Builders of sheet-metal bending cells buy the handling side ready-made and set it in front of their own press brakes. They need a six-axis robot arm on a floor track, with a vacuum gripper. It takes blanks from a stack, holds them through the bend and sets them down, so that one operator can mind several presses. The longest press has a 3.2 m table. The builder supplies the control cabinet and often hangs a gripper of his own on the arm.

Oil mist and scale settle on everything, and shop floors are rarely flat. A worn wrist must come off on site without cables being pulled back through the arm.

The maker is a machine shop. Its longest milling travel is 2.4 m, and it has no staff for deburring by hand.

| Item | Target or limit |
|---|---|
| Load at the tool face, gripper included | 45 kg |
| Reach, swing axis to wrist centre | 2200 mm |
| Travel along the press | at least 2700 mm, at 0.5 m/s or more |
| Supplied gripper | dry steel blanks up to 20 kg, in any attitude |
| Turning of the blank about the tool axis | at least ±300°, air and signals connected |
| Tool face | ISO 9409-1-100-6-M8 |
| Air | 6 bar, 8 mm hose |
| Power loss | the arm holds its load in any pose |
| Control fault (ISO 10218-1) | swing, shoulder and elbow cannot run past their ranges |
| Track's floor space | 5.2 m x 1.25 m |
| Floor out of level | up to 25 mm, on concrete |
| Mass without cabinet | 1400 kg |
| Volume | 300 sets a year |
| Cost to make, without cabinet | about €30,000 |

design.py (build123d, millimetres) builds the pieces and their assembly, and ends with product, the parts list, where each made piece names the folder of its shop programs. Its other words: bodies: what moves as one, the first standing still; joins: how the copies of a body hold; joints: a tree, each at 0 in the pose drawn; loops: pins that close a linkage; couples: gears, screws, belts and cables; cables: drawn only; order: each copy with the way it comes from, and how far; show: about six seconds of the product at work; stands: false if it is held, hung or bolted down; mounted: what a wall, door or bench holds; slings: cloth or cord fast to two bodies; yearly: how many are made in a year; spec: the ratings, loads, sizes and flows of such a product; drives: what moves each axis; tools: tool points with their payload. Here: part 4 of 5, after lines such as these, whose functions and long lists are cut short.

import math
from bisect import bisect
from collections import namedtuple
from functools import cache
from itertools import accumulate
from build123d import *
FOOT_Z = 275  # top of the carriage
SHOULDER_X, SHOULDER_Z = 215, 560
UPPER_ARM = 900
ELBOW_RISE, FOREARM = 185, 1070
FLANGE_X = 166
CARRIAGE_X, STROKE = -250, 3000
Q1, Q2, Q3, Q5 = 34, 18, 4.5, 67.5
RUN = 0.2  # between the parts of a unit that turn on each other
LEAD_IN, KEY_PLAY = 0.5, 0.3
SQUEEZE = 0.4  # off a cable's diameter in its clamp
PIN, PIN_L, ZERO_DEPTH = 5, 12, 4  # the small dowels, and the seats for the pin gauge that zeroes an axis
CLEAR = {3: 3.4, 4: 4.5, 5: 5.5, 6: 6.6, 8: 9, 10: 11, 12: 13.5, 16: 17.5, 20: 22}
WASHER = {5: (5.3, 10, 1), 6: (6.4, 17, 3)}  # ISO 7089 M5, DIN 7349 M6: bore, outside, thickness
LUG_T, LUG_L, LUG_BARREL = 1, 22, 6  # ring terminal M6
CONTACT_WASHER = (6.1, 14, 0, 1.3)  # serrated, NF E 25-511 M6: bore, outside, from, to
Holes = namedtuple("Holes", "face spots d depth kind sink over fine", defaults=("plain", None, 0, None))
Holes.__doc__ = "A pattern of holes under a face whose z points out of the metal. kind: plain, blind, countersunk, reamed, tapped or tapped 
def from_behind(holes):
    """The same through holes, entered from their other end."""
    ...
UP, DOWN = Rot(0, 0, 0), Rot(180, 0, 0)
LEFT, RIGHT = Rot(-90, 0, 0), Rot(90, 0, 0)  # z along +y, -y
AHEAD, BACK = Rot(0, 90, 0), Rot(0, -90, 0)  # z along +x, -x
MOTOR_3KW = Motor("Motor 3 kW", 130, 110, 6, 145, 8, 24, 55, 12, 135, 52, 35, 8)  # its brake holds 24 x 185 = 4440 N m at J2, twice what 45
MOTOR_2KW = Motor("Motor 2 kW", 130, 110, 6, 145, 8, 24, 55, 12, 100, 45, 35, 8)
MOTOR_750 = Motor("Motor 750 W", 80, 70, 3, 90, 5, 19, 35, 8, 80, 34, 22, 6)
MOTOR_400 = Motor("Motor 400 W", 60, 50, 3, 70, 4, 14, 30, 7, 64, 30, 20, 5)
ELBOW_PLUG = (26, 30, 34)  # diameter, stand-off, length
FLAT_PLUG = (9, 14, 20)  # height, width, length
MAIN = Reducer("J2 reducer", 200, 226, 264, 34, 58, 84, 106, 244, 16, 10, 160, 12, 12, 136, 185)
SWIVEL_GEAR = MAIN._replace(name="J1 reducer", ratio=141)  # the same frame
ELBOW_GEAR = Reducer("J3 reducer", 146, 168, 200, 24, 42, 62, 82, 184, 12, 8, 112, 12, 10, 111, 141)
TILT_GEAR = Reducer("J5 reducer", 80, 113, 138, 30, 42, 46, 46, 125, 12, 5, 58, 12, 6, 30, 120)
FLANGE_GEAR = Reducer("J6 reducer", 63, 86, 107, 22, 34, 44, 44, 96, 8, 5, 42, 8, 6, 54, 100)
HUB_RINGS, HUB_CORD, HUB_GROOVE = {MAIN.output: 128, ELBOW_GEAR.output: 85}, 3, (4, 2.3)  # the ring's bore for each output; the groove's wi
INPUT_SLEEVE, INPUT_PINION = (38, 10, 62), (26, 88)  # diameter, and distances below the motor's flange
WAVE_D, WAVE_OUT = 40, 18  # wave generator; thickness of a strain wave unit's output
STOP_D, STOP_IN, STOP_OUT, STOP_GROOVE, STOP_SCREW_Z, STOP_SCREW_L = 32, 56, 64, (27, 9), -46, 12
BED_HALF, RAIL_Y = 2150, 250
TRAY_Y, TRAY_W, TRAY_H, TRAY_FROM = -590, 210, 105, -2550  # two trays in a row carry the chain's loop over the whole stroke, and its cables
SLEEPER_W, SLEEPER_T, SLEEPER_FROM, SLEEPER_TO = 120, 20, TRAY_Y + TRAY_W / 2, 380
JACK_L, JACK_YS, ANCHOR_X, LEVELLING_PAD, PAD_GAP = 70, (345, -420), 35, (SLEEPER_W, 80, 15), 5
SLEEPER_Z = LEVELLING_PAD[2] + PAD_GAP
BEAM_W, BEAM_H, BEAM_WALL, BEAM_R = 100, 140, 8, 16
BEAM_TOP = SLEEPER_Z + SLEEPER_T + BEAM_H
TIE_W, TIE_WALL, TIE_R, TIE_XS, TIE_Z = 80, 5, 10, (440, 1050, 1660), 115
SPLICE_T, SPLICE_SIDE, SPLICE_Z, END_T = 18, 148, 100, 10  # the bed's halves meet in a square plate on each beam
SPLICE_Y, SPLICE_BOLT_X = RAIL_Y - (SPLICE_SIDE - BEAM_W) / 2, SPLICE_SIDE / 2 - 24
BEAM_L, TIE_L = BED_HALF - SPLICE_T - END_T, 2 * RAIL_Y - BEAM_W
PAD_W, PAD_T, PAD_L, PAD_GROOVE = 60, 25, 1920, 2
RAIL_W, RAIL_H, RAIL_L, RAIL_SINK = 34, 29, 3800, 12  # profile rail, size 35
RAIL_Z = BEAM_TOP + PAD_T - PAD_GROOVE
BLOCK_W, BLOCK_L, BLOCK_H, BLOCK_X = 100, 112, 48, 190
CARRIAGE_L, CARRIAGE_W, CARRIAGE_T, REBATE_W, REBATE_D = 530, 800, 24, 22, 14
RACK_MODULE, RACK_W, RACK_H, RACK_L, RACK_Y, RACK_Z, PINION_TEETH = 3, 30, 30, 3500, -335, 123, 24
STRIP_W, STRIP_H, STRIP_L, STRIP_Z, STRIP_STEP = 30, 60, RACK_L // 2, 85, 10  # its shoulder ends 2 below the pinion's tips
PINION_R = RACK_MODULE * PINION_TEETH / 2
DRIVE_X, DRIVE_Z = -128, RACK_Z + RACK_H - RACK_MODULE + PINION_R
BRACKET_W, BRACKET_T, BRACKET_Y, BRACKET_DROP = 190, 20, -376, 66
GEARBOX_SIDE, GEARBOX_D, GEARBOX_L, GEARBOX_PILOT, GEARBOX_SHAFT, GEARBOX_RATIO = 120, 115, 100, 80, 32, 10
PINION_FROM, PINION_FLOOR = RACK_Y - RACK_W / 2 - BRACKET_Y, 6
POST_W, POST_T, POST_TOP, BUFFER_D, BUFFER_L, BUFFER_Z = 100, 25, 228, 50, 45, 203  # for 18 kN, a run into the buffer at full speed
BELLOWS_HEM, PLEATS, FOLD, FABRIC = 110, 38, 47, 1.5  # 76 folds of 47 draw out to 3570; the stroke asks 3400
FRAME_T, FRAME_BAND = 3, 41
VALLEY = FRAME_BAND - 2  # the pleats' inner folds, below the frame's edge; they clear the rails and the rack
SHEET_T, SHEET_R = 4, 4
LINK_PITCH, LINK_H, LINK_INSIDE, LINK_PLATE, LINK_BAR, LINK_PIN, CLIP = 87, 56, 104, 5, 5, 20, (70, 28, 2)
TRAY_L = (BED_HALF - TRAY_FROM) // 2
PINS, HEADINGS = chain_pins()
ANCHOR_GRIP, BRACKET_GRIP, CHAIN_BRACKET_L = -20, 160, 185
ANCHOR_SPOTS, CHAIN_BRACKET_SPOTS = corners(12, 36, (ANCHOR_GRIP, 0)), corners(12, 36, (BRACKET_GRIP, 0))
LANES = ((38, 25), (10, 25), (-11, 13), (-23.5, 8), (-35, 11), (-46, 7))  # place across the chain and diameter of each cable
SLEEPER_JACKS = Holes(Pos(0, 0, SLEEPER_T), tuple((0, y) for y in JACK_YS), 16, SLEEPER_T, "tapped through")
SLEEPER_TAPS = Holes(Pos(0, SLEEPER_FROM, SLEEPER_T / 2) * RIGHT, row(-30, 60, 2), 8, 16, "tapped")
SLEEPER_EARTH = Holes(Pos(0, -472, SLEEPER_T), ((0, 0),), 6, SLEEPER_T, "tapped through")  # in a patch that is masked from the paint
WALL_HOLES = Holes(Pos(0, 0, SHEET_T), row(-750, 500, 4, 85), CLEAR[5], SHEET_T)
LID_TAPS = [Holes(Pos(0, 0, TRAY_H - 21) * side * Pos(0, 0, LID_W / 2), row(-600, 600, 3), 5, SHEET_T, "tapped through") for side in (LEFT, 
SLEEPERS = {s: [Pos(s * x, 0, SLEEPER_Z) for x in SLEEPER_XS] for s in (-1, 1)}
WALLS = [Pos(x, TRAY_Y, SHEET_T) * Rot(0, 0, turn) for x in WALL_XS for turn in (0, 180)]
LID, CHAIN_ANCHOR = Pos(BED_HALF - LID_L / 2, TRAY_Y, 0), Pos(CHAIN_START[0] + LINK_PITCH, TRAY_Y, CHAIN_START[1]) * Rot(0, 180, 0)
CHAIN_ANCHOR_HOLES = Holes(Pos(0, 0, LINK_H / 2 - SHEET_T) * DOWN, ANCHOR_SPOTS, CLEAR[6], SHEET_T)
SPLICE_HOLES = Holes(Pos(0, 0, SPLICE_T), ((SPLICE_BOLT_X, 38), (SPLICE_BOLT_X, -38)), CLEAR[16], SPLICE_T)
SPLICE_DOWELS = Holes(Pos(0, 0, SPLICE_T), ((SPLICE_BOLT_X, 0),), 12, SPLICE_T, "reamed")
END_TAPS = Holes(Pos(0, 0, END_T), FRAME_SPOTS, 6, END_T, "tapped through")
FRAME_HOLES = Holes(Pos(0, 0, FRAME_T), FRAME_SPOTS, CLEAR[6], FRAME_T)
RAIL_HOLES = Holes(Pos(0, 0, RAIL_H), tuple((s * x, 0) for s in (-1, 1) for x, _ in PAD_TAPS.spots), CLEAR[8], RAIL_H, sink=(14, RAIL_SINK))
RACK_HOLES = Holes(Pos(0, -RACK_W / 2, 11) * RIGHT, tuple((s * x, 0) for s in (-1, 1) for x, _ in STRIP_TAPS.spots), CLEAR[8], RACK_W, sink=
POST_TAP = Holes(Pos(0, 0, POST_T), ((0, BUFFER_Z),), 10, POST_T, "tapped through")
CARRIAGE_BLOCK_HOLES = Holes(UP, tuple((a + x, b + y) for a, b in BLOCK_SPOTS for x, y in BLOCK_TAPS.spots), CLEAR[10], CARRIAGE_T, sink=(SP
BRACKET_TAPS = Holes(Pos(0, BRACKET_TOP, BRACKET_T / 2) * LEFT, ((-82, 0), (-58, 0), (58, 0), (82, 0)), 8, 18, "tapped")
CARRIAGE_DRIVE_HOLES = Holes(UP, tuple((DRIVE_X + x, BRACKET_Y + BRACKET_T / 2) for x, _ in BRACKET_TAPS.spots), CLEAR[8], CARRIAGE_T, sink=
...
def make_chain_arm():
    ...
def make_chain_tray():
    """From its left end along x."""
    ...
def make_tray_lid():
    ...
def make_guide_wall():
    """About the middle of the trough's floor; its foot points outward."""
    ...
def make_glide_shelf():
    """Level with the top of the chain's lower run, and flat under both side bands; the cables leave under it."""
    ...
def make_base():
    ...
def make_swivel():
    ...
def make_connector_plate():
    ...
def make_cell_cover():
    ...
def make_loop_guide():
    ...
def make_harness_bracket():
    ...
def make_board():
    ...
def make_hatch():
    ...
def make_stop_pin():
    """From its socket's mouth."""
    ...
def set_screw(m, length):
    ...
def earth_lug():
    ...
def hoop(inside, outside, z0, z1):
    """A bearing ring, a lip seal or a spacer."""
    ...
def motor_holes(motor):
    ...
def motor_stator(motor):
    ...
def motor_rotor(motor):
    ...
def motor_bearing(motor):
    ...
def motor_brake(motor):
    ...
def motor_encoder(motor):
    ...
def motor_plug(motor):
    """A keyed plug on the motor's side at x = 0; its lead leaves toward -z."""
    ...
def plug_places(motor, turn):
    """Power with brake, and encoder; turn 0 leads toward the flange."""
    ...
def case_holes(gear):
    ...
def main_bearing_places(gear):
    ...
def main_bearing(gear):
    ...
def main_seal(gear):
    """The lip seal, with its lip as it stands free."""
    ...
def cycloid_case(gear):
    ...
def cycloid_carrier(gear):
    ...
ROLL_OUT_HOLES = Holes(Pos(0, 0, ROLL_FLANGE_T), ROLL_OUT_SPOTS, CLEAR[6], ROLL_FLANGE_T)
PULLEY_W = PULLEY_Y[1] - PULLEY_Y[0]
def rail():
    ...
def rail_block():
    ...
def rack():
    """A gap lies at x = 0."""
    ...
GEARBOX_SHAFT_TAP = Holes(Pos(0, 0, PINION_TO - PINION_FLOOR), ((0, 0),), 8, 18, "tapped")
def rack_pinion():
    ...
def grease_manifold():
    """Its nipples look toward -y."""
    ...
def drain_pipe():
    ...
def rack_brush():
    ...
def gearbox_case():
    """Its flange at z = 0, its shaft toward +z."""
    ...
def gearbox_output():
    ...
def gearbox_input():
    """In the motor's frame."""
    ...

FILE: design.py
@cache
def bellows(length):
    with BuildPart() as cover:
        folds, step = [], length / 2 / PLEATS
        for k in range(2 * PLEATS + 1):
            sunk = VALLEY - k % 2 * math.sqrt(FOLD**2 - step**2)
            folds.append(Face(Wire.make_polygon([(k * step, y, z) for y, z in arch(CARRIAGE_W / 2 - sunk, FOOT_Z - sunk, FABRIC, BELLOWS_HEM)])))
        loft(folds, ruled=True)
    return cover.part


LINK_OUTSIDE = LINK_INSIDE + 4 * LINK_PLATE + 2 * RUN


def link_half(pin_end, x_to):
    """The side plates at one end of a link: inner ones with pins, or outer ones with eyes."""
    inner, outer = LINK_INSIDE / 2, LINK_INSIDE / 2 + LINK_PLATE + RUN
    y, x = (inner, 0) if pin_end else (outer, LINK_PITCH)
    for side in (LEFT, RIGHT):
        block((x, x_to), LINK_H, (y, y + LINK_PLATE), side)
        rod(LINK_H, y, y + LINK_PLATE, side, spots=[(x, 0)])
        if pin_end:
            rod(LINK_PIN, y, LINK_OUTSIDE / 2 - RUN, side)
        else:
            rod(LINK_PIN + 2 * RUN, y, y + LINK_PLATE, side, CUT, [(x, 0)])


def link_middle(x0, x1):
    for side in (LEFT, RIGHT):
        block((x0, x1), LINK_H, (LINK_INSIDE / 2, LINK_OUTSIDE / 2), side)


LINK_MIDDLE = (LINK_H / 2 + 1, LINK_PITCH - LINK_H / 2 - 1)


@cache
def chain_link():
    with BuildPart() as link:
        link_middle(*LINK_MIDDLE)
        link_half(True, LINK_MIDDLE[1])
        link_half(False, LINK_MIDDLE[0])
        for s in (1, -1):
            block(LINK_MIDDLE, LINK_INSIDE, (s * LINK_H / 2, s * (LINK_H / 2 - LINK_BAR)))
    return link.part


@cache
def chain_clip():
    """Locks a link's joint from the side."""
    with BuildPart() as clip:
        slab(CLIP[0], CLIP[1], 10, 0, CLIP[2], Pos(LINK_PITCH - 18, 0, 0))
    return clip.part


@cache
def chain_anchor():
    with BuildPart() as anchor:
        link_middle(-45, LINK_MIDDLE[1])
        chamfer(anchor.edges().filter_by(Axis.Y).group_by(Axis.X)[0].group_by(Axis.Z)[0], 8)
        link_half(False, LINK_MIDDLE[0])
        block((-45, LINK_MIDDLE[1]), LINK_INSIDE, (LINK_H / 2 - SHEET_T, LINK_H / 2))
        drilled(CHAIN_ANCHOR_HOLES)
    return anchor.part


@cache
def chain_bracket():
    with BuildPart() as bracket:
        link_middle(LINK_MIDDLE[0], CHAIN_BRACKET_L)
        link_half(True, LINK_MIDDLE[1])
        block((LINK_MIDDLE[0], CHAIN_BRACKET_L), LINK_INSIDE, (-LINK_H / 2, SHEET_T - LINK_H / 2))
        rod(CLEAR[6] + 0.4, 0, -LINK_H, mode=CUT, spots=CHAIN_BRACKET_SPOTS)
    return bracket.part


@cache
def chain_strain_relief():
    with BuildPart() as clamp:
        block(12, LINK_INSIDE, LINK_H - 2 * SHEET_T)
        for y, d in LANES:
            rod(d - SQUEEZE, -6, 6, Pos(0, y, 0) * AHEAD, CUT)
    return clamp.part


@cache
def harness_clamp():
    """Grips an end of the loop round J1 under its hinged cap; x runs out from the axis."""
    with BuildPart() as clamp:
        (length, width, foot), (outer, thick), (inner, thin) = CLAMP_FOOT, LOOP[0], LOOP[-1]
        block(length, width, (0, foot), Pos(CLAMP_R, 0, 0))
        block(length, 14, (foot, CLAMP_H), Pos(CLAMP_R, 0, 0))
        block((inner - thin / 2 - 3, outer + thick / 2 + 3), 14, (CLAMP_H - 14, CLAMP_H + 14))
        block((0, outer), 14, 1, Pos(0, 0, CLAMP_H), CUT)
        for r, d in LOOP:
            rod(d - SQUEEZE, -7, 7, Pos(r, 0, CLAMP_H) * LEFT, CUT)
        rod(CLEAR[6], 0, foot, mode=CUT, spots=CLAMP_TAPS.spots)
    return clamp.part


@cache
def grommet():
    """Slit from one side through both ways, so that it goes on leads that have their plugs."""
    with BuildPart() as part:
        d = ELBOW_OUTLET.d
        turned([(0, 2), (d + 7, 2), (d + 7, 0), (d + 0.6, 0), (d + 0.6, -9), (d - 2, -11), (0, -11)])
        block((GROMMET_WAYS[0][0], d), 0.4, 30, mode=CUT)
        for x, lead in GROMMET_WAYS:
            rod(lead - SQUEEZE, -11, 2, mode=CUT, spots=[(x, 0)])
    return part.part


@cache
def buffer(d, length, m, stud):
    with BuildPart() as part:
        turned([(0, -stud), (m, -stud), (m, 0), (d, 0), (d, 0.82 * length), (0.72 * d, length), (0, length)])
    return part.part


@cache
def socket():
    with BuildPart() as part:
        slab(SOCKET[0], SOCKET[1], 4, 0, 4)
        slab(PLUG[0], PLUG[1], 5, 4, SOCKET[2])
        slab(SOCKET_CUT[0] - 1, SOCKET_CUT[1] - 1, 3, -16, 0)
        block(PLUG[0] + 10, 14, (SOCKET[2] - 18, SOCKET[2]))
        rod(CLEAR[4], 0, 4, mode=CUT, spots=SOCKET_SCREWS)
    return part.part


@cache
def plug():
    with BuildPart() as part:
        slab(PLUG[0], PLUG[1], 6, SOCKET[2], SOCKET[2] + PLUG[2], draft=2)
        hexagon(PLUG_GLAND, 0, PLUG_OUTLET_L, PLUG_OUTLET)
    return part.part


@cache
def wrist_bearing_inner():
    with BuildPart() as part:
        add(hoop(BEARING[0], BALL_CIRCLE, 0, BEARING[2]))
        with Locations((0, 0, BEARING[2] / 2)):
            Torus(BALL_CIRCLE / 2, BALL_D / 2)
    return part.part


@cache
def wrist_bearing_outer():
    with BuildPart() as part:
        add(hoop(BALL_CIRCLE + RUN, BEARING[1], 0, BEARING[2]))
        with Locations((0, 0, BEARING[2] / 2)):
            Torus(BALL_CIRCLE / 2, (BALL_D + RUN) / 2, mode=CUT)
    return part.part


@cache
def tail_socket():
    """Its tail leaves toward +x."""
    with BuildPart() as part:
        length, width, height = TAIL_SOCKET
        slab(*TAIL_FOOT[:2], 2, 0, TAIL_FOOT[2])
        block(length, width, (0, height))
        block((-length / 2, 0), width - 4, (2, height - 2), mode=CUT)
        rod(CLEAR[4], 0, TAIL_FOOT[2], mode=CUT, spots=TAIL_SCREWS)
    return part.part


@cache
def tail_plug():
    """In its socket's frame."""
    with BuildPart() as part:
        length, width, height = TAIL_SOCKET
        block((-1.5 * length, -length / 2), width, (1, height - 1))
        block((-length / 2, -1), width - 4, (2, height - 2))
    return part.part


@cache
def air_union():
    with BuildPart() as part:
        inner, outer = AIR_ENDS
        hexagon(19, 0, 8)
        rod(AIR_THREAD, inner + 4, 0)
        rod(AIR_THREAD - 2, inner, outer)
        rod(AIR_D, inner, outer, mode=CUT)
    return part.part


@cache
def board_spacer():
    with BuildPart() as part:
        hexagon(5.5, 0, BOARD_SPACER)
        rod(3, -SHEET_T, 0)
        rod(3, 2, BOARD_SPACER, mode=CUT)
    return part.part


@cache
def junction():
    with BuildPart() as part:
        slab(JUNCTION[0], JUNCTION[1], 6, 0, 4)
        slab(JUNCTION[0], JUNCTION[1] - 24, 6, 4, JUNCTION[2])
        rod(HATCH_OUTLETS.d - 1, 0, -JUNCTION_NECK, spots=HATCH_OUTLETS.spots)
        rod(CLEAR[4], 0, 4, mode=CUT, spots=JUNCTION_SCREWS)
    return part.part


@cache
def eye_bolt():
    """DIN 580 M16."""
    with BuildPart() as part:
        turned([(0, -27), (16, -27), (16, 0), (35, 0), (35, 6), (22, 13), (0, 13)])
        with Locations(Pos(0, 0, 32) * RIGHT):
            Torus(24.5, 7)
    return part.part


@cache
def hose_clip():
    with BuildPart() as part:
        block(30, 22, (-2, CLIP_FOOT))
        rod(FOREARM_D, -20, 20, Pos(0, 0, -FOREARM_D / 2) * AHEAD, CUT)
        block((6, 15), 22, (CLIP_FOOT, 18))
        rod(11, 0, 20, Pos(0, 0, 10) * AHEAD, CUT)
        rod(CLEAR[5], -2, CLIP_FOOT, mode=CUT)
    return part.part


@cache
def lead_clamp():
    """Grips the four leads of J5 and J6 on the J4 axis, so that they twist behind it; they snap in from the sides."""
    with BuildPart() as clamp:
        block(16, 26, (-13, FOREARM_D / 2))
        rod(FOREARM_D - 2 * FOREARM_WALL, -10, 10, AHEAD, Mode.INTERSECT)
        for side, d in LEADS:
            for s in (1, -1):
                at = Pos(0, s * LEAD_OFFSET, side * LEAD_OFFSET)
                rod(d - SQUEEZE, -10, 10, at * AHEAD, CUT)
                block(20, (0, 10 * s), d - 1.5, at, CUT)
        drilled(LEAD_CLAMP_TAP)
    return clamp.part


@cache
def line_clamp():
    """The gripper's hose and lead run along x; the screw between them draws the slit shut."""
    with BuildPart() as clamp:
        length, width, height = LINE_CLAMP
        slab(length, width, 3, 0, height)
        block(length, (LINE_WAYS[1][0], width), 1, Pos(0, 0, height / 2), CUT)
        for y, d in LINE_WAYS:
            rod(d - SQUEEZE, -length, length, Pos(0, y, height / 2) * AHEAD, CUT)
        rod(CLEAR[6], 0, height, mode=CUT)
    return clamp.part


@cache
def clamp_spacer():
    with BuildPart() as part:
        hexagon(10, 0, SPACER_L)
        turned([(0, -SPACER_STUD), (5, -SPACER_STUD), (6, LEAD_IN - SPACER_STUD), (6, 0), (0, 0)])
        rod(6, SPACER_L - SPACER_STUD, SPACER_L, mode=CUT)
    return part.part


@cache
def union_rotor():
    """It stands on the gripper's plate at z = 0, the wrist toward -z."""
    with BuildPart() as rotor:
        d, t = UNION_COLLAR
        turned([(UNION_BORE, 0), (d, 0), (d, -t), (UNION_ROTOR, -t), (UNION_ROTOR, t - UNION_H), (d, t - UNION_H), (d, -UNION_H), (UNION_BORE + 2, -UNION_H), (UNION_BORE, 1 - UNION_H)])
        rod(UNION_OUTLET[0], 0, UNION_OUTLET[1], spots=UNION_OUTLETS)
        chamfer(rotor.edges().group_by(Axis.Z)[-1], LEAD_IN)
        drilled(UNION_TAPS)
    return rotor.part


@cache
def union_stator():
    """In its rotor's frame."""
    with BuildPart() as stator:
        low, high = -UNION_COLLAR[1] - RUN, UNION_COLLAR[1] + RUN - UNION_H
        add(hoop(UNION_ROTOR + RUN, UNION_D, high, low))
        rod(UNION_INLET_D, -UNION_H / 2, -UNION_H, spots=UNION_INLETS)
        rod(UNION_PIN, UNION_COLLAR[0] / 2, UNION_PIN_R, Pos(0, 0, -UNION_PIN_Z) * LEFT)
    return stator.part


@cache
def slot_nut():
    """Its face bears on the lips at z = 0; its nose stands in the slot's mouth."""
    with BuildPart() as part:
        length, width, thick = SLOT_NUT
        with BuildSketch(Plane.YZ):
            Polygon((width / 2, 0), (3.8, 0), (3.8, 1.8), (-3.8, 1.8), (-3.8, 0), (-width / 2, 0), (-width / 2, 1 - thick), (1 - width / 2, -thick), (width / 2 - 1, -thick), (width / 2, 1 - thick), align=None)
        extrude(amount=length / 2, both=True)
        rod(6, -thick, 2, mode=CUT)
    return part.part


@cache
def cup_stem():
    """A sprung level compensator: its collar at z = 0, the cup toward +z, a push-in fitting at the other end."""
    with BuildPart() as part:
        top, (d, length) = -PROFILE - STEM_ABOVE, STEM_BODY
        turned([(4, top), (8.5, top), (8.5, top + 12), (STEM_D, top + 12), (STEM_D, 0), (d, 0), (d, length), (STEM_NIPPLE[0], length), STEM_NIPPLE, (4, STEM_NIPPLE[1])])
    return part.part


@cache
def cup_fitting():
    with BuildPart() as part:
        hexagon(19, STEM_BODY[1], CUP_Z)
        rod(FITTING_D, CUP_Z, FITTING_RIM[1])
        rod(*FITTING_RIM, STEM_NIPPLE[1])
        rod(*STEM_NIPPLE, STEM_BODY[1], mode=CUT)
    return part.part


@cache
def cup():
    with BuildPart() as part:
        z, lip = CUP_Z, CUP_Z + CUP_H
        turned([(FITTING_D, z), (30, z), (40, z + 6), (32, z + 10), (CUP_D, lip - 2), (CUP_D, lip), (CUP_D - 4, lip), (26, z + 12), (FITTING_D, z + 10)])
        rod(*FITTING_RIM, STEM_NIPPLE[1], mode=CUT)
    return part.part


@cache
def ejector():
    """On top stand the solenoids of the suction and blow-off valves, and the silencer."""
    with BuildPart() as part:
        slab(EJECTOR[0], EJECTOR[1], 3, 0, 5)
        slab(EJECTOR[0], EJECTOR[1] - 26, 3, 5, EJECTOR[2])
        for y in (-15, 15):
            slab(*SOLENOID[:2], 2, 0, SOLENOID[2], Pos(0, y, EJECTOR[2]))
        rod(16, EJECTOR[2], EJECTOR[2] + SOLENOID[2])
        rod(CLEAR[4], 0, 5, mode=CUT, spots=EJECTOR_TAPS.spots)
    return part.part


# ---------------------------------------------------------------- where the copies stand, and the order in which they go in
CARRIAGE = Pos(CARRIAGE_X, 0, 0)
BASE = CARRIAGE * Pos(0, 0, FOOT_Z)
SWIVEL = BASE * Rot(0, 0, Q1)
ARM = SWIVEL * Pos(SHOULDER_X, 0, SHOULDER_Z) * Rot(0, Q2, 0)
ELBOW = ARM * Pos(0, 0, UPPER_ARM) * Rot(0, Q3, 0)
FORE = ELBOW * Pos(0, 0, ELBOW_RISE)
WRIST = FORE * Pos(FOREARM, 0, 0)
TILT = WRIST * Rot(0, Q5, 0)
TOOL = TILT * Pos(FLANGE_X, 0, 0) * AHEAD

PLACES, BODIES, JOINS, PLUGS = {}, {"bed": []}, [], {}


def place(piece, body_name, *frames):
    """Notes copies of a piece on a body, and gives their names."""
    have = PLACES.setdefault(piece, [])
    names = [f"{piece}-{len(have) + k + 1}" for k in range(len(frames))]
    have.extend(frames)
    BODIES.setdefault(body_name, []).extend(names)
    return names


def join(how, names, *others):
    JOINS.extend([name, other, how] for name in names for other in others)
    return names


def point(frame, *p):
    return [round(v, 3) for v in (frame * Pos(*p)).position]


def way(frame, *d):
    return [round(v, 6) for v in (frame * Pos(*(d or (0, 0, 1)))).position - frame.position]


def put(names, frame=UP, travel=150):
    """A step: the copies come in against the frame's z."""
    return {"put": names, "from": way(frame), "travel": travel}


def each(names, frame=UP, travel=150):
    return [put([name], frame, travel) for name in names]


def group(name, steps, frame=UP, travel=300):
    return [{"group": name, "steps": steps}, put(["@" + name], frame, travel)]


def spots(frame, holes, lift=0):
    return [frame * holes.face * Pos(x, y, lift - (holes.sink[1] if holes.sink else 0)) for x, y in holes.spots]


def screws(m, length, body_name, frame, holes, lift=0):
    return put(place(f"Screw M{m}x{length}", body_name, *spots(frame, holes, lift)), frame * holes.face, length + 5)


def sunk_screws(length, body_name, frame, patterns):
    return [put(place(f"Countersunk screw M6x{length}", body_name, *spots(frame, holes)), frame * holes.face, length + 5) for holes in patterns]


def stop_pin(body_name, frame, holes):
    mouth = frame * holes[0].face
    screw = mouth * Pos(STOP_GROOVE[0] / 2 + STOP_SCREW_L, 0, STOP_SCREW_Z) * AHEAD
    return [put(place("Stop pin", body_name, mouth), mouth, STOP_IN + 25), put(place(f"Set screw M8x{STOP_SCREW_L}", body_name, screw), screw, holes[1].depth + 10)]


def screws_from_aside(m, length, body_name, frame, holes):
    """Screws under an overhang: each is brought in from the side, then along its axis."""
    face = frame * holes.face
    return [{"put": place(f"Screw M{m}x{length}", body_name, at), "path": [way(face, 0, 0, length + 5), way(face, 2 * x, 2 * y, 0)]} for at, (x, y) in zip(spots(frame, holes), holes.spots)]


def lock_nuts(body_name, frame, holes, behind, run, aside):
    """Nuts on the screws of a pattern, that far behind its face; they are brought in from aside, then run along the screws."""
    names = place("Lock nut M6", body_name, *[at * DOWN for at in spots(frame, holes._replace(sink=None), -behind)])
    return {"put": names, "path": [way(frame * holes.face, 0, 0, -run), list(aside)]}


def washed(m, length, body_name, frame, holes, lift=0):
    """Screws on washers, over a slot."""
    return [put(place(f"Washer M{m}", body_name, *spots(frame, holes, lift)), frame * holes.face, 10), screws(m, length, body_name, frame, holes, lift + WASHER[m][2])]


def earth(body_name, frame, holes, length):
    """An earth lead's lug on a contact washer on bare metal, under a screw of its own that goes in dry."""
    lift = CONTACT_WASHER[3]
    return [put(place("Contact washer", body_name, *spots(frame, holes)), frame * holes.face, 10), put(place("Earth lug", body_name, *spots(frame, holes, lift)), frame * holes.face, 20),
            screws(6, length, body_name, frame, holes, lift + LUG_T)]


def dowels(d, length, body_name, frame, holes, into):
    """A single pin beside a spigot, or the second of a pair, is a diamond pin with its lands across the line to the pattern's middle."""
    (*first, last), (x, y) = spots(frame, holes, -holes.depth), holes.spots[-1]
    names = place(f"Dowel {d}x{length}", body_name, *first) if first else []
    names += place(f"Diamond pin {d}x{length}", body_name, last * Rot(0, 0, math.degrees(math.atan2(y, x))))
    return put(join("press", names, into), frame * holes.face, length + 5)


def plugs(m, length, body_name, frame, *patterns):
    return [put(place(f"Plug M{m}x{length}", body_name, *spots(frame, holes)), frame * holes.face, length + 8) for holes in patterns]


def seal(size, body_name, frame):
    return {"put": place(f"O-ring {size}", body_name, frame), "in_place": "opened"}  # it is stretched into its groove


def servo(motor, axis, body_name, frame, turn=0):
    """A motor's parts as one step; its stator comes first, its rotor second."""
    PLUGS[axis] = [frame * at * (Pos(ELBOW_PLUG[1], 0, -ELBOW_PLUG[2]) if motor.side > 100 else Pos(FLAT_PLUG[0] / 2, 0, -FLAT_PLUG[2] / 2)) * DOWN for at in plug_places(motor, turn)]
    return {"put": [*place(f"{motor.name} stator", body_name, frame), *place(f"{motor.name} rotor", f"{axis} rotor", frame),
                    *place(f"{motor.name} bearing", body_name, frame * Pos(0, 0, 2), frame * Pos(0, 0, motor.stator)), *place(f"{motor.name} brake", body_name, frame),
                    *place(f"{motor.name} encoder", body_name, frame), *place(f"{motor.name} plug", body_name, *[frame * at for at in plug_places(motor, turn)])]}


def cycloid(gear, axis, case_body, carrier_body, frame, carrier_frame):
    """A cycloidal reducer with its O-rings, and the screws that hold its case."""
    parts = [*place(f"{gear.name} case", case_body, frame), *place(f"{gear.name} carrier", carrier_body, carrier_frame), *place(f"{gear.name} seal", case_body, frame),
             *place(f"{gear.name} bearing", case_body, *[frame * Pos(0, 0, z) for z in main_bearing_places(gear)])]
    built = [{"put": parts}, seal(f"{gear.barrel - 5}x3", case_body, frame * Pos(0, 0, gear.pilot_to - 7)),
             put(place(f"O-ring {HUB_RINGS[gear.output]}x{HUB_CORD}", carrier_body, carrier_frame * Pos(0, 0, HUB_GROOVE[1] / 2)), frame * DOWN, 10)]
    heads = Holes(Pos(0, 0, gear.flange_from) * DOWN, case_holes(gear).spots, 0, 0)
    return [*group(f"{axis} reducer", built, frame * DOWN, 120), screws(gear.case_screw, 35 if gear is ELBOW_GEAR else 40, case_body, frame, heads)]


def geared_motor(motor, gear, axis, body_name, frame, turn=0):
    """A motor with the reducer's input gear on its shaft."""
    built = [servo(motor, axis, body_name, frame, turn), seal("107x2", body_name, frame * Pos(0, 0, -3.3)), put(place(f"{gear.name} input gear", f"{axis} rotor", frame), frame * DOWN, 60),
             screws(8, 40, f"{axis} rotor", frame, Holes(Pos(0, 0, 9 - INPUT_PINION[1]) * DOWN, ((0, 0),), 0, 0))]
    return [*group(f"{axis} motor", built, frame, 110), screws(8, 25, body_name, frame, motor_holes(motor))]


def bed_half(s):
    """One of the bed's two weldments (fillet welds, MAG); s is the side of x = 0 on which it lies.
    It is stress relieved; then both rail seats, the rack's step and the splice's faces are milled in one clamping from one zero."""
    out, inward = Rot(0, 0, 90 * s) * RIGHT, Rot(0, 0, -90 * s) * RIGHT
    sleepers = place("Sleeper", "bed", *SLEEPERS[s])
    beams = place("Beam", "bed", *[Pos(s * SPLICE_T, y, BEAM_TOP - BEAM_H / 2) * out for y in (-RAIL_Y, RAIL_Y)])
    ties = place("Tie", "bed", *[Pos(s * x, -TIE_L / 2, TIE_Z) * LEFT for x in TIE_XS])
    splices = place("Splice plate", "bed", *[Pos(0, side * SPLICE_Y, SPLICE_Z) * out * Rot(0, 0, 90 + 90 * s * side) for side in (-1, 1)])
    end = place("End plate", "bed", Pos(s * BED_HALF, 0, 0) * inward)
    pads = place("Rail pad", "bed", *[Pos(min(s, 0) * PAD_L, y, BEAM_TOP) for y in (-RAIL_Y, RAIL_Y)])
    strip = place("Rack strip", "bed", Pos(min(s, 0) * STRIP_L, -RAIL_Y - BEAM_W / 2, STRIP_Z))
    post = place("Buffer post", "bed", Pos(s * (TIE_XS[-1] - TIE_W / 2), 0, 0) * inward)
    join("weld", sleepers + ties + end, *beams)
    join("weld", [splices[0], pads[0], *strip], beams[0])
    join("weld", [splices[1], pads[1]], beams[1])
    join("weld", post, ties[-1])
    return [put(beams[:1]), put(ties, LEFT), put(beams[1:], LEFT), put(sleepers, DOWN), put(splices, inward), put(end, out), put(pads), put(strip, RIGHT), put(post, inward, 60)]


def track_steps():
    steps = [*group("left bed", bed_half(-1))]
    splices = PLACES["Splice plate"][:2]
    steps += [put(join("press", place("Dowel 12x28", "bed", *spots(at, SPLICE_DOWELS, -SPLICE_T - 14)), f"Splice plate-{k}"), AHEAD, 40) for k, at in enumerate(splices, 1)]
    steps += group("right bed", bed_half(1), AHEAD)
    for splice in splices:
        steps += [screws(16, 55, "bed", splice, SPLICE_HOLES), put(place("Nut M16", "bed", *[at * DOWN for at in spots(splice, SPLICE_HOLES, -2 * SPLICE_T)]), AHEAD, 30)]
    jacks = [spot for at in PLACES["Sleeper"] for spot in spots(at, SLEEPER_JACKS)]  # levelling screws with lock nuts
    steps += [put(place("Levelling pad", "bed", *[at * Pos(0, 0, -SLEEPER_Z - SLEEPER_T) for at in jacks]), AHEAD, SLEEPER_W), put(place("Nut M16", "bed", *jacks), UP, 20),
              put(place(f"Hexagon screw M16x{JACK_L}", "bed", *[at * Pos(0, 0, JACK_L - SLEEPER_T - PAD_GAP) for at in jacks]), UP, JACK_L)]
    for k in range(1, len(jacks) + 1):
        join("rests", [f"Hexagon screw M16x{JACK_L}-{k}"], f"Levelling pad-{k}")
    steps += [put(place("Buffer", "bed", *spots(at, POST_TAP)), at, 30) for at in PLACES["Buffer post"]]
    for y in (-RAIL_Y, RAIL_Y):
        at = Pos(0, y, RAIL_Z)
        steps += [put(place("Rail", "bed", at)), screws(8, 30, "bed", at, RAIL_HOLES)]
        for s in (-1, 1):
            run_off = s * (RAIL_L / 2 + BLOCK_L - BLOCK_X) - CARRIAGE_X
            steps += [{"put": place("Rail block", "carriage", CARRIAGE * at * Pos(s * BLOCK_X, 0, 0)), "path": [[run_off, 0, 0], [0, 0, 100]]}]
    at = Pos(0, RACK_Y, RACK_Z)
    steps += [put(place("Rack", "bed", at)), screws(8, 30, "bed", at, RACK_HOLES)]
    steps += each(place("Chain tray", "bed", *[Pos(TRAY_FROM + k * TRAY_L, TRAY_Y, 0) for k in range(2)]), RIGHT)
    steps += [screws(8, 16, "bed", at, SLEEPER_TAPS, SHEET_T) for at in PLACES["Sleeper"]]
    walls = place("Guide wall", "bed", *WALLS)
    shelved = [put(walls[2:3]), put(place("Glide shelf", "bed", WALLS[2] * Pos(0, 0, LINK_H - SHEET_T)), RIGHT, 20), put(walls[3:], RIGHT, 20)]
    steps += [*each(walls[:2]), *group("shelf", shelved), *[screws(5, 8, "bed", at, WALL_HOLES) for at in WALLS]]
    steps += [put(place("Tray lid", "bed", LID)), *[screws(5, 10, "bed", LID, taps, SHEET_T) for taps in LID_TAPS]]
    return steps + earth("bed", PLACES["Sleeper"][0], SLEEPER_EARTH, 16)

DRIVE = CARRIAGE * Pos(DRIVE_X, BRACKET_Y, DRIVE_Z) * LEFT * Rot(0, 0, 180)  # y up, z along the pinion's axis
DRIVE_PINION = DRIVE * Rot(0, 0, math.degrees((CARRIAGE_X + DRIVE_X) / PINION_R) - 90)
DRIVE_MOTOR = DRIVE * Pos(0, 0, -GEARBOX_L) * DOWN * Rot(0, 0, 180)


def carriage_steps():
    gearbox = place("Track gearbox case", "carriage", DRIVE) + place("Track gearbox output", "track pinion", DRIVE_PINION) + place("Track gearbox input", "track rotor", DRIVE_MOTOR)
    drive = [put(place("Drive bracket", "carriage", DRIVE)), put(gearbox, DRIVE * DOWN, 80), screws(8, 25, "carriage", DRIVE, BRACKET_HOLES),
             put(place("Rack pinion", "track pinion", DRIVE_PINION), DRIVE, 40), screws(8, 20, "track pinion", DRIVE_PINION, GEARBOX_SHAFT_TAP, PINION_FLOOR),
             servo(MOTOR_2KW, "track", "carriage", DRIVE_MOTOR, 135) | {"from": way(DRIVE_MOTOR), "travel": 80}, screws(8, 25, "carriage", DRIVE_MOTOR, motor_holes(MOTOR_2KW))]
    drive += [put(place("Drive shim", "carriage", DRIVE * BRACKET_TAPS.face), UP, 20)]
    built = [put(place("Carriage", "carriage", BASE)), dowels(12, 24, "carriage", BASE, CARRIAGE_DOWELS, "Carriage-1"),
             put(place("Rack brush", "carriage", BASE * BRUSH_TAP.face), DOWN, 30), *group("track drive", drive, DOWN, 100), screws(8, 30, "carriage", BASE, CARRIAGE_DRIVE_HOLES),
             put(place("Grease manifold", "carriage", BASE * MANIFOLD_TAPS.face), DOWN, 30), screws(5, 25, "carriage", BASE, MANIFOLD_TAPS, MANIFOLD[2]),
             put(place("Stop dog", "carriage", BASE * Pos(0, 0, -CARRIAGE_T)), DOWN), screws(10, 30, "carriage", BASE, CARRIAGE_DOG_HOLES)]
    steps = [*group("carriage", built), screws(10, 30, "carriage", BASE, CARRIAGE_BLOCK_HOLES)]
    hood = [put(place("Hood", "carriage", CARRIAGE)), put(place("Chain arm", "carriage", CARRIAGE), BACK, 40), screws(6, 16, "carriage", CARRIAGE, CHAIN_ARM_HOLES),
            lock_nuts("carriage", CARRIAGE, HOOD_ARM_HOLES, SHEET_T, 14, (0, 0, -150))]
    steps += [*group("hood", hood), screws(5, 12, "carriage", CARRIAGE, HOOD_HOLES)]
    for name, end, taps in zip(("Left bellows", "Right bellows"), PLACES["End plate"], CARRIAGE_END_TAPS[::-1]):
        frames = end * END_TAPS.face, BASE * taps.face
        for at, body_name in zip(frames, ("bed", "carriage")):
            steps += [put(place("Bellows frame", body_name, at)), screws(6, 12, body_name, at, FRAME_HOLES)]
        cover = place(name, "bed", Pos(min(at.position.X for at in frames) + FRAME_T, 0, 0))
        steps += [put(join("glue", cover, *(f"Bellows frame-{len(PLACES['Bellows frame']) - k}" for k in (0, 1))), UP, 200)]  # it is bonded to its frames on the bench
    return steps


LEFT_BELLOWS_L, RIGHT_BELLOWS_L = (BED_HALF - END_T - CARRIAGE_L / 2 - 2 * FRAME_T + s * CARRIAGE_X for s in (1, -1))
LINKS = [Pos(x, TRAY_Y, z) * Rot(0, -heading, 0) for (x, z), heading in zip(PINS, HEADINGS)]


def chain_steps():
    bracket = Pos(PINS[-1][0], TRAY_Y, PINS[-1][1])
    parts = [place("Chain anchor", "bed", CHAIN_ANCHOR) + place("Chain strain relief", "bed", CHAIN_ANCHOR * Pos(ANCHOR_GRIP, 0, 0))]
    for k, at in enumerate(LINKS, 1):
        parts += [place("Chain link", f"link {k}", at) + place("Chain clip", f"link {k}", *[at * side * Pos(0, 0, LINK_OUTSIDE / 2) for side in (LEFT, RIGHT)])]
    parts += [place("Chain bracket", "carriage", bracket) + place("Chain strain relief", "carriage", bracket * Pos(BRACKET_GRIP, 0, 0))]
    steps = [{"put": names, "in_place": "threaded"} for names in parts]  # it comes linked up and is laid in as one
    steps += [screws(6, 8, "bed", CHAIN_ANCHOR, CHAIN_ANCHOR_HOLES)]
    return steps + [screws(6, 16, "carriage", CARRIAGE, CHAIN_BRACKET_HOLES, SHEET_T), lock_nuts("carriage", CARRIAGE, CHAIN_BRACKET_HOLES, SHEET_T, 30, (0, -TRAY_W, 0))]


PLATE = BASE * BOX_FACE
CELL_COVER_AT = PLATE * PLATE_COVER_TAPS.face
BOARD = CELL_COVER_AT * Pos(0, 0, -BOARD_SPACER) * DOWN
CARRIER = SWIVEL * CARRIER_AT
HATCH_AT = SWIVEL * HATCH_TAPS.face


def base_steps():
    j1, j2, drain = SWIVEL * J1_FRAME, SWIVEL * J2_FRAME, BASE * DRAIN_TAP.face
    saddle = CARRIER * CARRIER_HOLES.face * Pos(0, 0, -SHEET_T) * DOWN
    bracket = [put(place("Harness bracket", "swivel", CARRIER)), put(place("Conduit clamp", "swivel", saddle), saddle, 60)]
    swivel = [put(place("Swivel", "swivel", SWIVEL)), *group("harness bracket", bracket, DOWN, 130), *sunk_screws(35, "swivel", SWIVEL, SWIVEL_CARRIER_HOLES),
              lock_nuts("swivel", CARRIER, CARRIER_HOLES, SHEET_T + SADDLE_FOOT, 14, way(CARRIER, 0, 50, 0)), *cycloid(SWIVEL_GEAR, "J1", "swivel", "carriage", j1, BASE * J1_FRAME),
              put(place("Harness clamp", "swivel", CARRIER * CARRIER_TAPS.face), DOWN, 40), screws(6, 12, "swivel", CARRIER, CARRIER_TAPS, CLAMP_FOOT[2]), *stop_pin("swivel", SWIVEL, J1_STOP)]
    lower = [put(place("Base", "carriage", BASE)), put(place("Harness clamp", "carriage", BASE * CLAMP_TAPS.face), UP, BASE_H), screws(6, 16, "carriage", BASE, CLAMP_TAPS, CLAMP_FOOT[2]),
             *earth("carriage", BASE, BASE_EARTH, 12), put(place("Loop guide", "carriage", BASE * GUIDE_AT), UP, 80), *sunk_screws(20, "carriage", BASE, BASE_GUIDE_HOLES),
             *plugs(10, 10, "carriage", BASE, from_behind(BASE_JACKS)), put(place("Drain pipe", "carriage", drain), drain, DRAIN_L + 15), put(place("Drain plug", "carriage", drain * Pos(0, 0, DRAIN_L)), drain, 15),
             dowels(10, 22, "carriage", BASE, BASE_HUB_DOWEL, "Base-1"), *group("swivel", swivel, UP, 60), screws(12, 45, "carriage", BASE, BASE_HUB_HOLES)]
    steps = [*group("base", lower, UP, 60), *screws_from_aside(20, 50, "carriage", BASE, FOOT_HOLES)]  # with J1 at its zero, a straight driver reaches all four from above
    plate = [put(place("Connector plate", "carriage", PLATE))]
    for x, y in SOCKET_SPOTS:
        at = PLATE * Pos(x, y, SHEET_T)
        plate += [put(place("Socket", "carriage", at), PLATE, 40), screws(4, 8, "carriage", at, Holes(Pos(0, 0, 4), SOCKET_SCREWS, 0, 0))]
    plate += [put(place("Air union", "carriage", PLATE * Pos(*AIR_SPOT, SHEET_T)), PLATE, 40), put(place("Nut M16x1", "carriage", PLATE * Pos(*AIR_SPOT, 0) * DOWN), BOARD, 30)]
    cell = [put(place("Cell cover", "carriage", CELL_COVER_AT)), put(place("Board spacer", "carriage", *[at * DOWN for at in spots(CELL_COVER_AT, CELL_COVER_TAPS, -SHEET_T)]), BOARD, 10),
            put(place("Back-up board", "carriage", BOARD), BOARD, 20), screws(3, 6, "carriage", BOARD, Holes(Pos(0, 0, BOARD_T), BOARD_SPOTS, 0, 0))]
    steps += [*group("connector plate", plate, PLATE, 40), screws(5, 12, "carriage", PLATE, PLATE_HOLES), *group("cell cover", cell, PLATE, 50), screws(4, 8, "carriage", CELL_COVER_AT, CELL_COVER_HOLES),
              put(place("Harness plug", "carriage", *PLACES["Socket"]), PLATE, 40)]
    under = HATCH_AT * HATCH_JUNCTION_TAPS.face * Pos(0, 0, -SHEET_T) * DOWN
    hatch = [put(place("Hatch", "swivel", HATCH_AT)), put(place("Harness junction", "swivel", under), DOWN, 30), screws(4, 8, "swivel", under, Holes(Pos(0, 0, 4), JUNCTION_SCREWS, 0, 0))]
    steps += [*group("hatch", hatch, UP, 50), screws(5, 12, "swivel", HATCH_AT, HATCH_HOLES), put(place("Eye bolt", "swivel", *[at * Rot(0, 0, -Q1) for at in spots(SWIVEL, EYE_TAPS)]), UP, 40)]
    steps += [*plugs(10, 10, "swivel", SWIVEL, J1_PORT, J2_PORT), *plugs(12, 12, "swivel", SWIVEL, SIDE_PORT), *geared_motor(MOTOR_3KW, SWIVEL_GEAR, "J1", "swivel", j1 * Pos(0, 0, MAIN.seat) * Rot(0, 0, 180))]
    arm = [put(place("Upper arm", "upper arm", ARM)), dowels(10, 22, "upper arm", ARM, ARM_J2_DOWEL, "Upper arm-1"), dowels(8, 22, "upper arm", ARM, ARM_J3_DOWEL, "Upper arm-1")]
    arm += [*stop_pin("upper arm", ARM, J2_STOP), *plugs(10, 10, "upper arm", ARM, *map(from_behind, ARM_JACKS))]
    low, high = (ARM * holes.face for holes in ARM_SADDLE_TAPS)
    arm += [put(place("Conduit clamp", "upper arm", low), low, 100), {"put": place("Conduit clamp", "upper arm", high), "path": [way(high, 0, 0, 1), way(high, 0, 38, 0), way(high, 0, 0, 100)]},
            *[screws(6, 12, "upper arm", ARM, holes, SADDLE_FOOT) for holes in ARM_SADDLE_TAPS], *earth("upper arm", ARM, ARM_EARTH, 12)]
    steps += [*cycloid(MAIN, "J2", "swivel", "upper arm", j2, ARM * ARM_J2), *group("upper arm", arm, j2 * DOWN, 60), screws(12, 50, "upper arm", ARM, ARM_J2_HOLES)]
    return steps + geared_motor(MOTOR_3KW, MAIN, "J2", "swivel", j2 * Pos(0, 0, MAIN.seat) * Rot(0, 0, 180))


J4_AT = ELBOW * NOSE
J4_MOTOR = J4_AT * Pos(0, SPUR_CENTRES, 0) * DOWN * Rot(0, 0, 90)
J5_MOTOR = WRIST * J5_SEAT * Rot(0, 180, 0)
J6_MOTOR = TILT * J6_FRAME * Pos(0, 0, FLANGE_GEAR.seat)


def elbow_steps():
    j3 = ELBOW * J3_FRAME
    elbow = [put(place("Elbow housing", "elbow", ELBOW)), *cycloid(ELBOW_GEAR, "J3", "elbow", "upper arm", j3, ARM * ARM_J3), *plugs(10, 10, "elbow", ELBOW, J3_PORT, *ELBOW_MOUNTS), *stop_pin("elbow", ELBOW, J3_STOP),
             put(join("press", place("Grommet", "elbow", ELBOW * ELBOW_OUTLET.face), "Elbow housing-1"), ELBOW * ELBOW_OUTLET.face, 20),
             *geared_motor(MOTOR_2KW, ELBOW_GEAR, "J3", "elbow", j3 * Pos(0, 0, ELBOW_GEAR.seat)), dowels(6, 28, "elbow", ELBOW, NOSE_DOWELS, "Elbow housing-1")]
    elbow += [{"put": place("Conduit clamp", "elbow", ELBOW * ELBOW_SADDLE), "path": [way(ELBOW, -30, 0, 0), way(ELBOW, 0, -80, 0)]},
              screws(6, 30, "elbow", ELBOW, ELBOW_SADDLE_HOLES), lock_nuts("elbow", ELBOW, ELBOW_SADDLE_HOLES, ELBOW_BULKHEAD + SADDLE_FOOT, 14, way(ELBOW, 0, -80, 0))]
    steps = [*group("elbow", elbow, j3, 60), screws(10, 40, "upper arm", ARM, ARM_J3_HOLES)]
    roll, pinion = J4_AT * ROLL_FRAME, J4_MOTOR * Rot(0, 180, 0)
    meshed = J4_AT * Rot(0, 0, 180 / SPUR_WHEEL)
    unit = place("J4 reducer case", "elbow", roll) + place("J4 reducer output", "forearm", roll) + place("J4 reducer bearing", "elbow", roll) + place("J4 reducer input", "J4 input", meshed * ROLL_FRAME)
    motor = [servo(MOTOR_750, "J4", "elbow", J4_MOTOR, 180), put(place("J4 pinion", "J4 rotor", pinion), J4_AT, 40),
             put(place("Set screw M5x8", "J4 rotor", pinion * Pos(MOTOR_750.shaft / 2 + 8, 0, 10) * AHEAD), pinion * AHEAD, 15)]
    rings = [put(place(f"O-ring {inside}x{FACE_CORD}", "elbow", J4_AT * Pos(*at, FACE_GROOVE[1] / 2)), J4_AT * DOWN, 10) for at, inside in FACE_RINGS]
    plate = [put(place("Nose plate", "elbow", J4_AT)), *rings, put(place("Cable tube", "elbow", J4_AT), J4_AT * DOWN, 130), screws(4, 12, "elbow", J4_AT, TUBE_HOLES),
             *group("J4 motor", motor, J4_MOTOR, 50), screws(5, 16, "elbow", J4_MOTOR, motor_holes(MOTOR_750))]
    reducer = [put(unit), put(join("press", place("Tube seal", "forearm", roll), "J4 reducer output-1"), J4_AT, 20)]
    forearm = [put(place("Forearm", "forearm", FORE)), dowels(PIN, PIN_L, "forearm", FORE, ROOT_DOWEL, "Forearm-1"), *group("J4 reducer", reducer, roll, 30), screws(6, 55, "forearm", roll, ROLL_OUT_HOLES),
               put(place("J4 gear case", "elbow", J4_AT), roll, 90), screws(6, 20, "elbow", J4_AT, CASE_ROLL_HOLES), *plugs(10, 10, "elbow", J4_AT, *J4_PORTS),
               put(place("J4 wheel", "J4 input", meshed), roll, 50), screws(4, 25, "J4 input", meshed, WHEEL_HOLES)]
    forearm += [{"put": place("Lead clamp", "forearm", FORE * Pos(CLIP_XS[1], 0, 0)), "path": [way(FORE, 0, 0, -8), way(FORE, 140, 0, 0)]},
                put(place("Hose clip", "forearm", FORE * CLIP_TAP.face, FORE * CLIP_HOLE.face), FORE, 30), screws(5, 10, "forearm", FORE, CLIP_TAP, CLIP_FOOT), screws(5, 20, "forearm", FORE, CLIP_HOLE, CLIP_FOOT)]
    return steps + [*group("nose plate", plate, J4_AT, 170), *group("forearm", forearm, J4_AT, 140), screws(8, 55, "elbow", J4_AT, CASE_HOLES)]


def wrist_steps():
    j5, j6, side = WRIST * J5_FRAME, TILT * J6_FRAME, TILT * TRUNNION_FACE
    j5_unit = place("J5 reducer case", "forearm", j5) + place("J5 reducer output", "tilt", TILT * J5_FRAME) + place("J5 reducer bearing", "forearm", j5) + place("J5 reducer input", "J5 input", j5)
    bearing = side * Pos(0, 0, -BEARING_Y - TILT_HALF)
    trunnion = [put(place("Trunnion", "tilt", side)), put(join("press", place("Wrist bearing inner ring", "tilt", bearing), "Trunnion-1") + place("Wrist bearing outer ring", "forearm", bearing), side * DOWN, 40)]
    tilt = [put(place("Tilt body", "tilt", TILT)), dowels(PIN, PIN_L, "tilt", TILT, TILT_DOWEL, "Tilt body-1")]
    steps = [put(place("Wrist housing", "forearm", WRIST)), dowels(PIN, PIN_L, "forearm", WRIST, NECK_DOWEL, "Wrist housing-1"), *group("tilt body", tilt, WRIST * AHEAD, 200), put(j5_unit, j5, 60),
             screws(5, 25, "forearm", j5, case_holes(TILT_GEAR)), screws(6, 16, "tilt", TILT, TILT_HUB_HOLES), *group("trunnion", trunnion, side, 60), screws(5, 35, "tilt", side, TRUNNION_HOLES)]
    j6_unit = place("J6 reducer case", "tilt", j6) + place("J6 reducer output", "flange", j6) + place("J6 reducer bearing", "tilt", j6)
    motor_ring, reducer_ring = (put(place(f"O-ring {inside}x{FACE_CORD}", "tilt", j6 * face * Pos(0, 0, -FACE_GROOVE[1] / 2)), j6 * face, 10) for face, inside in ADAPTER_RINGS)
    j6_drive = [put(place("J6 adapter", "tilt", j6)), motor_ring, servo(MOTOR_400, "J6", "tilt", J6_MOTOR, 180) | {"from": way(j6), "travel": 40}, screws(4, 12, "tilt", J6_MOTOR, motor_holes(MOTOR_400)),
                put(place("J6 reducer input", "J6 rotor", j6), j6 * DOWN, 40), screws(5, 14, "J6 rotor", j6, Holes(Pos(0, 0, WAVE_OUT + 1) * DOWN, ((0, 0),), 0, 0)), reducer_ring, put(j6_unit, j6 * DOWN, 40)]
    flange = [put(place("Tool flange", "flange", TOOL)), dowels(PIN, PIN_L, "flange", TOOL, FLANGE_HUB_DOWEL, "Tool flange-1"), dowels(8, 18, "flange", TOOL, FLANGE_DOWEL, "Tool flange-1")]
    steps += [*group("J6 drive", j6_drive, j6 * DOWN, 180), screws(5, 40, "tilt", j6, Holes(Pos(0, 0, FLANGE_GEAR.flange_from) * DOWN, J6_CASE_SPOTS, 0, 0)),
              *group("tool flange", flange, TOOL, 30), screws(6, 16, "flange", TOOL, FLANGE_HOLES)]
    seat, pulleys = WRIST * J5_SEAT, [WRIST * Pos(x, PULLEY_Y[0], 0) * LEFT for x in (-BELT_CENTRES, 0)]
    keyed = [[put(place(name, body_name, at), at, 30), put(place("Set screw M4x12", body_name, at * Pos(MOTOR_750.shaft / 2 + 12, 0, PULLEY_W / 2) * AHEAD), at * AHEAD, 25)]
             for name, at, body_name in zip(("Pulley", "Plain pulley"), pulleys, ("J5 rotor", "J5 input"))]
    j5_drive = [put(place("Slide plate", "forearm", seat)), servo(MOTOR_750, "J5", "forearm", J5_MOTOR) | {"from": way(J5_MOTOR), "travel": 50}, screws(5, 16, "forearm", J5_MOTOR, motor_holes(MOTOR_750)), *keyed[0]]
    # The belt is laid round the motor's flanged pulley, slid sideways onto the plain one, then tightened with the slide plate
    steps += [*keyed[1], *group("J5 drive", j5_drive, j5, 170), {"put": place("Belt", "forearm", WRIST * Pos(-BELT_CENTRES / 2, PULLEY_Y[0], 0) * LEFT), "in_place": "wound"},
              *washed(5, 16, "forearm", WRIST, SLIDE_TAPS, SLIDE_PLATE[2])]
    # The J6 motor's tails are plugged to it on the bench, and drawn out through the trunnion as its drive goes in.
    steps += [put(place("Tail socket", "forearm", *[WRIST * at for at in TAIL_SEATS]), side, 40), *[screws(4, 10, "forearm", WRIST, taps, TAIL_FOOT[2]) for taps in TAIL_TAPS]]
    belt_cover, cable_cover = ([put(place("Wrist cover", "forearm", WRIST * face), WRIST * face, 40), screws(5, 20, "forearm", WRIST * face, COVER_HOLES)] for face in COVER_FACES)
    steps = [*group("wrist", steps + belt_cover, WRIST * AHEAD, 40), *screws_from_aside(6, 25, "forearm", FORE, Holes(Pos(FOREARM_END - COLLAR_T, 0, 0) * BACK, COLLAR_SPOTS, 0, 0))]
    # The forearm's four leads are plugged in from the cable side, whose cover goes on last.
    return [*steps, {"put": place("Tail plug", "forearm", *PLACES["Tail socket"]), "path": [way(WRIST, -14, 0, 0), way(WRIST, 0, -40, 0)]}, *cable_cover]

GRIPPER = TOOL * Pos(0, 0, POST_L)
SPAR_Z = DECK_PLATE[2] + PROFILE / 2
EJECTOR_AT = GRIPPER * EJECTOR_TAPS.face
STEMS = [GRIPPER * Pos(x, y, SPAR_Z + 1.5 * PROFILE) for x in RIB_XS for y in (-CUP_Y, CUP_Y)]
TORQUE_ARM = TILT * TORQUE_SEAT
SPACERS = (("forearm", spots(WRIST, NECK_SPACER_TAP)[0]), ("tilt", spots(TORQUE_ARM, TORQUE_ARM_HOLES)[0]))
LINE_CLAMPS = (("elbow", J4_AT * CASE_CLAMP_TAP.face, 30), ("forearm", FORE * FOREARM_CLAMP_TAP.face, 30), *[(body_name, at * Pos(0, 0, SPACER_L), 25) for body_name, at in SPACERS])  # with each one's screw


def gripper_steps():
    lip = PROFILE / 2 - SLOT_LIP
    frame = [put(place("Spar", "flange", *[GRIPPER * Pos(0, y, SPAR_Z) for y in (-SPAR_Y, SPAR_Y)]))]
    for xs, side in (([x for x, _ in DECK_PLATE_HOLES.spots[1::-1]], DOWN), (RIB_XS, UP)):
        frame += [put(place("Slot nut", "flange", *[GRIPPER * Pos(x, y, SPAR_Z) * side * Pos(0, 0, lip) for y in (-SPAR_Y, SPAR_Y)]), GRIPPER * AHEAD, SPAR_L) for x in xs]
    plate = [put(place("Rotary union rotor", "flange", GRIPPER) + place("Rotary union stator", "tilt", GRIPPER)), put(place("Gripper plate", "flange", GRIPPER), GRIPPER, 30),
             screws(6, 20, "flange", GRIPPER, DECK_PLATE_UNION_HOLES)]
    frame += [*group("gripper plate", plate, GRIPPER * DOWN, 30), screws(6, 16, "flange", GRIPPER, DECK_PLATE_HOLES),
              put(place("Ejector", "flange", EJECTOR_AT), EJECTOR_AT, 30), screws(4, 12, "flange", GRIPPER, EJECTOR_TAPS, 5)]
    for x in RIB_XS:
        at = GRIPPER * Pos(x, 0, SPAR_Z + PROFILE) * Rot(0, 0, 90)
        frame += [put(place("Rib", "flange", at), GRIPPER, 30), *washed(6, 40, "flange", at, RIB_HOLES)]
    frame += [put(place("Cup stem", "flange", *STEMS), GRIPPER, 70), put(place("Nut M10", "flange", *[at * Pos(0, 0, -PROFILE) * DOWN for at in STEMS]), GRIPPER * DOWN, 30)]
    frame += [put(place("Cup", "flange", at) + place("Cup fitting", "flange", at), GRIPPER, 30) for at in STEMS]
    arm = [put(place("Torque arm", "tilt", TORQUE_ARM), TORQUE_ARM, 20), *washed(6, 20, "tilt", TORQUE_ARM, TORQUE_ARM_HOLES._replace(spots=TORQUE_TAPS.spots[1:]))]
    clamps = [put(place("Clamp spacer", body_name, at), at, SPACER_STUD + 5) for body_name, at in SPACERS]
    clamps += [step for body_name, at, length in LINE_CLAMPS for step in (put(place("Line clamp", body_name, at), at, 30), screws(6, length, body_name, at, Holes(UP, ((0, 0),), 0, 0), LINE_CLAMP[2]))]
    return [put(place("Gripper post", "flange", TOOL), TOOL, 30), screws(8, 25, "flange", TOOL, POST_HOLES),
            dowels(PIN, PIN_L, "flange", TOOL, POST_PINS, "Gripper post-1"), *arm, *group("gripper", frame, TOOL, 50), screws(6, 20, "flange", GRIPPER, DECK_PLATE_POST_HOLES), *clamps]


ORDER = track_steps() + carriage_steps() + base_steps() + chain_steps() + elbow_steps() + wrist_steps() + gripper_steps()

if __name__ == "__main__":
    assembly = Compound(children=[
        *[at * make_sleeper() for at in PLACES["Sleeper"]],  # Sleeper
        *[at * make_beam() for at in PLACES["Beam"]],  # Beam
        *[at * make_tie() for at in PLACES["Tie"]],  # Tie
        *[at * make_splice_plate() for at in PLACES["Splice plate"]],  # Splice plate
        *[at * make_end_plate() for at in PLACES["End plate"]],  # End plate
        *[at * make_rail_pad() for at in PLACES["Rail pad"]],  # Rail pad
        *[at * make_rack_strip() for at in PLACES["Rack strip"]],  # Rack strip
        *[at * make_buffer_post() for at in PLACES["Buffer post"]],  # Buffer post
        *[at * make_levelling_pad() for at in PLACES["Levelling pad"]],  # Levelling pad
        *[at * buffer(BUFFER_D, BUFFER_L, 10, 14) for at in PLACES["Buffer"]],  # Buffer
        *[at * rail() for at in PLACES["Rail"]],  # Rail
        *[at * rail_block() for at in PLACES["Rail block"]],  # Rail block
        *[at * rack() for at in PLACES["Rack"]],  # Rack
        *[at * make_chain_tray() for at in PLACES["Chain tray"]],  # Chain tray
        *[at * make_tray_lid() for at in PLACES["Tray lid"]],  # Tray lid
        *[at * make_guide_wall() for at in PLACES["Guide wall"]],  # Guide wall
        *[at * make_glide_shelf() for at in PLACES["Glide shelf"]],  # Glide shelf
        *[at * earth_lug() for at in PLACES["Earth lug"]],  # Earth lug
        *[at * hoop(*CONTACT_WASHER) for at in PLACES["Contact washer"]],  # Contact washer
        *[at * gearbox_case() for at in PLACES["Track gearbox case"]],  # Track gearbox case
        *[at * gearbox_output() for at in PLACES["Track gearbox output"]],  # Track gearbox output
        *[at * gearbox_input() for at in PLACES["Track gearbox input"]],  # Track gearbox input
        *[at * make_drive_bracket() for at in PLACES["Drive bracket"]],  # Drive bracket
        *[at * make_drive_shim() for at in PLACES["Drive shim"]],  # Drive shim
        *[at * rack_pinion() for at in PLACES["Rack pinion"]],  # Rack pinion
        *[at * motor_stator(MOTOR_2KW) for at in PLACES["Motor 2 kW stator"]],  # Motor 2 kW stator
        *[at * motor_rotor(MOTOR_2KW) for at in PLACES["Motor 2 kW rotor"]],  # Motor 2 kW rotor
        *[at * motor_bearing(MOTOR_2KW) for at in PLACES["Motor 2 kW bearing"]],  # Motor 2 kW bearing
        *[at * motor_brake(MOTOR_2KW) for at in PLACES["Motor 2 kW brake"]],  # Motor 2 kW brake
        *[at * motor_encoder(MOTOR_2KW) for at in PLACES["Motor 2 kW encoder"]],  # Motor 2 kW encoder
        *[at * motor_plug(MOTOR_2KW) for at in PLACES["Motor 2 kW plug"]],  # Motor 2 kW plug
        *[at * make_carriage() for at in PLACES["Carriage"]],  # Carriage
        *[at * make_stop_dog() for at in PLACES["Stop dog"]],  # Stop dog
        *[at * rack_brush() for at in PLACES["Rack brush"]],  # Rack brush
        *[at * grease_manifold() for at in PLACES["Grease manifold"]],  # Grease manifold
        *[at * make_hood() for at in PLACES["Hood"]],  # Hood
        *[at * make_chain_arm() for at in PLACES["Chain arm"]],  # Chain arm
        *[at * make_bellows_frame() for at in PLACES["Bellows frame"]],  # Bellows frame
        *[at * bellows(LEFT_BELLOWS_L) for at in PLACES["Left bellows"]],  # Left bellows
        *[at * bellows(RIGHT_BELLOWS_L) for at in PLACES["Right bellows"]],  # Right bellows
        *[at * make_swivel() for at in PLACES["Swivel"]],  # Swivel
        *[at * cycloid_case(SWIVEL_GEAR) for at in PLACES["J1 reducer case"]],  # J1 reducer case
        *[at * cycloid_carrier(SWIVEL_GEAR) for at in PLACES["J1 reducer carrier"]],  # J1 reducer carrier
        *[at * main_seal(SWIVEL_GEAR) for at in PLACES["J1 reducer seal"]],  # J1 reducer seal
        *[at * main_bearing(SWIVEL_GEAR) for at in PLACES["J1 reducer bearing"]],  # J1 reducer bearing
        *[at * make_base() for at in PLACES["Base"]],  # Base
        *[at * make_stop_pin() for at in PLACES["Stop pin"]],  # Stop pin
        *[at * drain_pipe() for at in PLACES["Drain pipe"]],  # Drain pipe
        *[at * set_screw(*DRAIN_THREAD) for at in PLACES["Drain plug"]],  # Drain plug
        *[at * harness_clamp() for at in PLACES["Harness clamp"]],  # Harness clamp
        *[at * make_harness_bracket() for at in PLACES["Harness bracket"]],  # Harness bracket
        *[at * make_loop_guide() for at in PLACES["Loop guide"]],  # Loop guide
        *[at * make_connector_plate() for at in PLACES["Connector plate"]],  # Connector plate
        *[at * socket() for at in PLACES["Socket"]],  # Socket
        *[at * air_union() for at in PLACES["Air union"]],  # Air union
        *[at * make_cell_cover() for at in PLACES["Cell cover"]],  # Cell cover
        *[at * board_spacer() for at in PLACES["Board spacer"]],  # Board spacer
        *[at * make_board() for at in PLACES["Back-up board"]],  # Back-up board
        *[at * plug() for at in PLACES["Harness plug"]],  # Harness plug
        *[at * make_hatch() for at in PLACES["Hatch"]],  # Hatch
        *[at * junction() for at in PLACES["Harness junction"]],  # Harness junction
        *[at * eye_bolt() for at in PLACES["Eye bolt"]],  # Eye bolt
        *[at * motor_stator(MOTOR_3KW) for at in PLACES["Motor 3 kW stator"]],  # Motor 3 kW stator
        *[at * motor_rotor(MOTOR_3KW) for at in PLACES["Motor 3 kW rotor"]],  # Motor 3 kW rotor
        *[at * motor_bearing(MOTOR_3KW) for at in PLACES["Motor 3 kW bearing"]],  # Motor 3 kW bearing
        *[at * motor_brake(MOTOR_3KW) for at in PLACES["Motor 3 kW brake"]],  # Motor 3 kW brake
        *[at * motor_encoder(MOTOR_3KW) for at in PLACES["Motor 3 kW encoder"]],  # Motor 3 kW encoder
        *[at * motor_plug(MOTOR_3KW) for at in PLACES["Motor 3 kW plug"]],  # Motor 3 kW plug
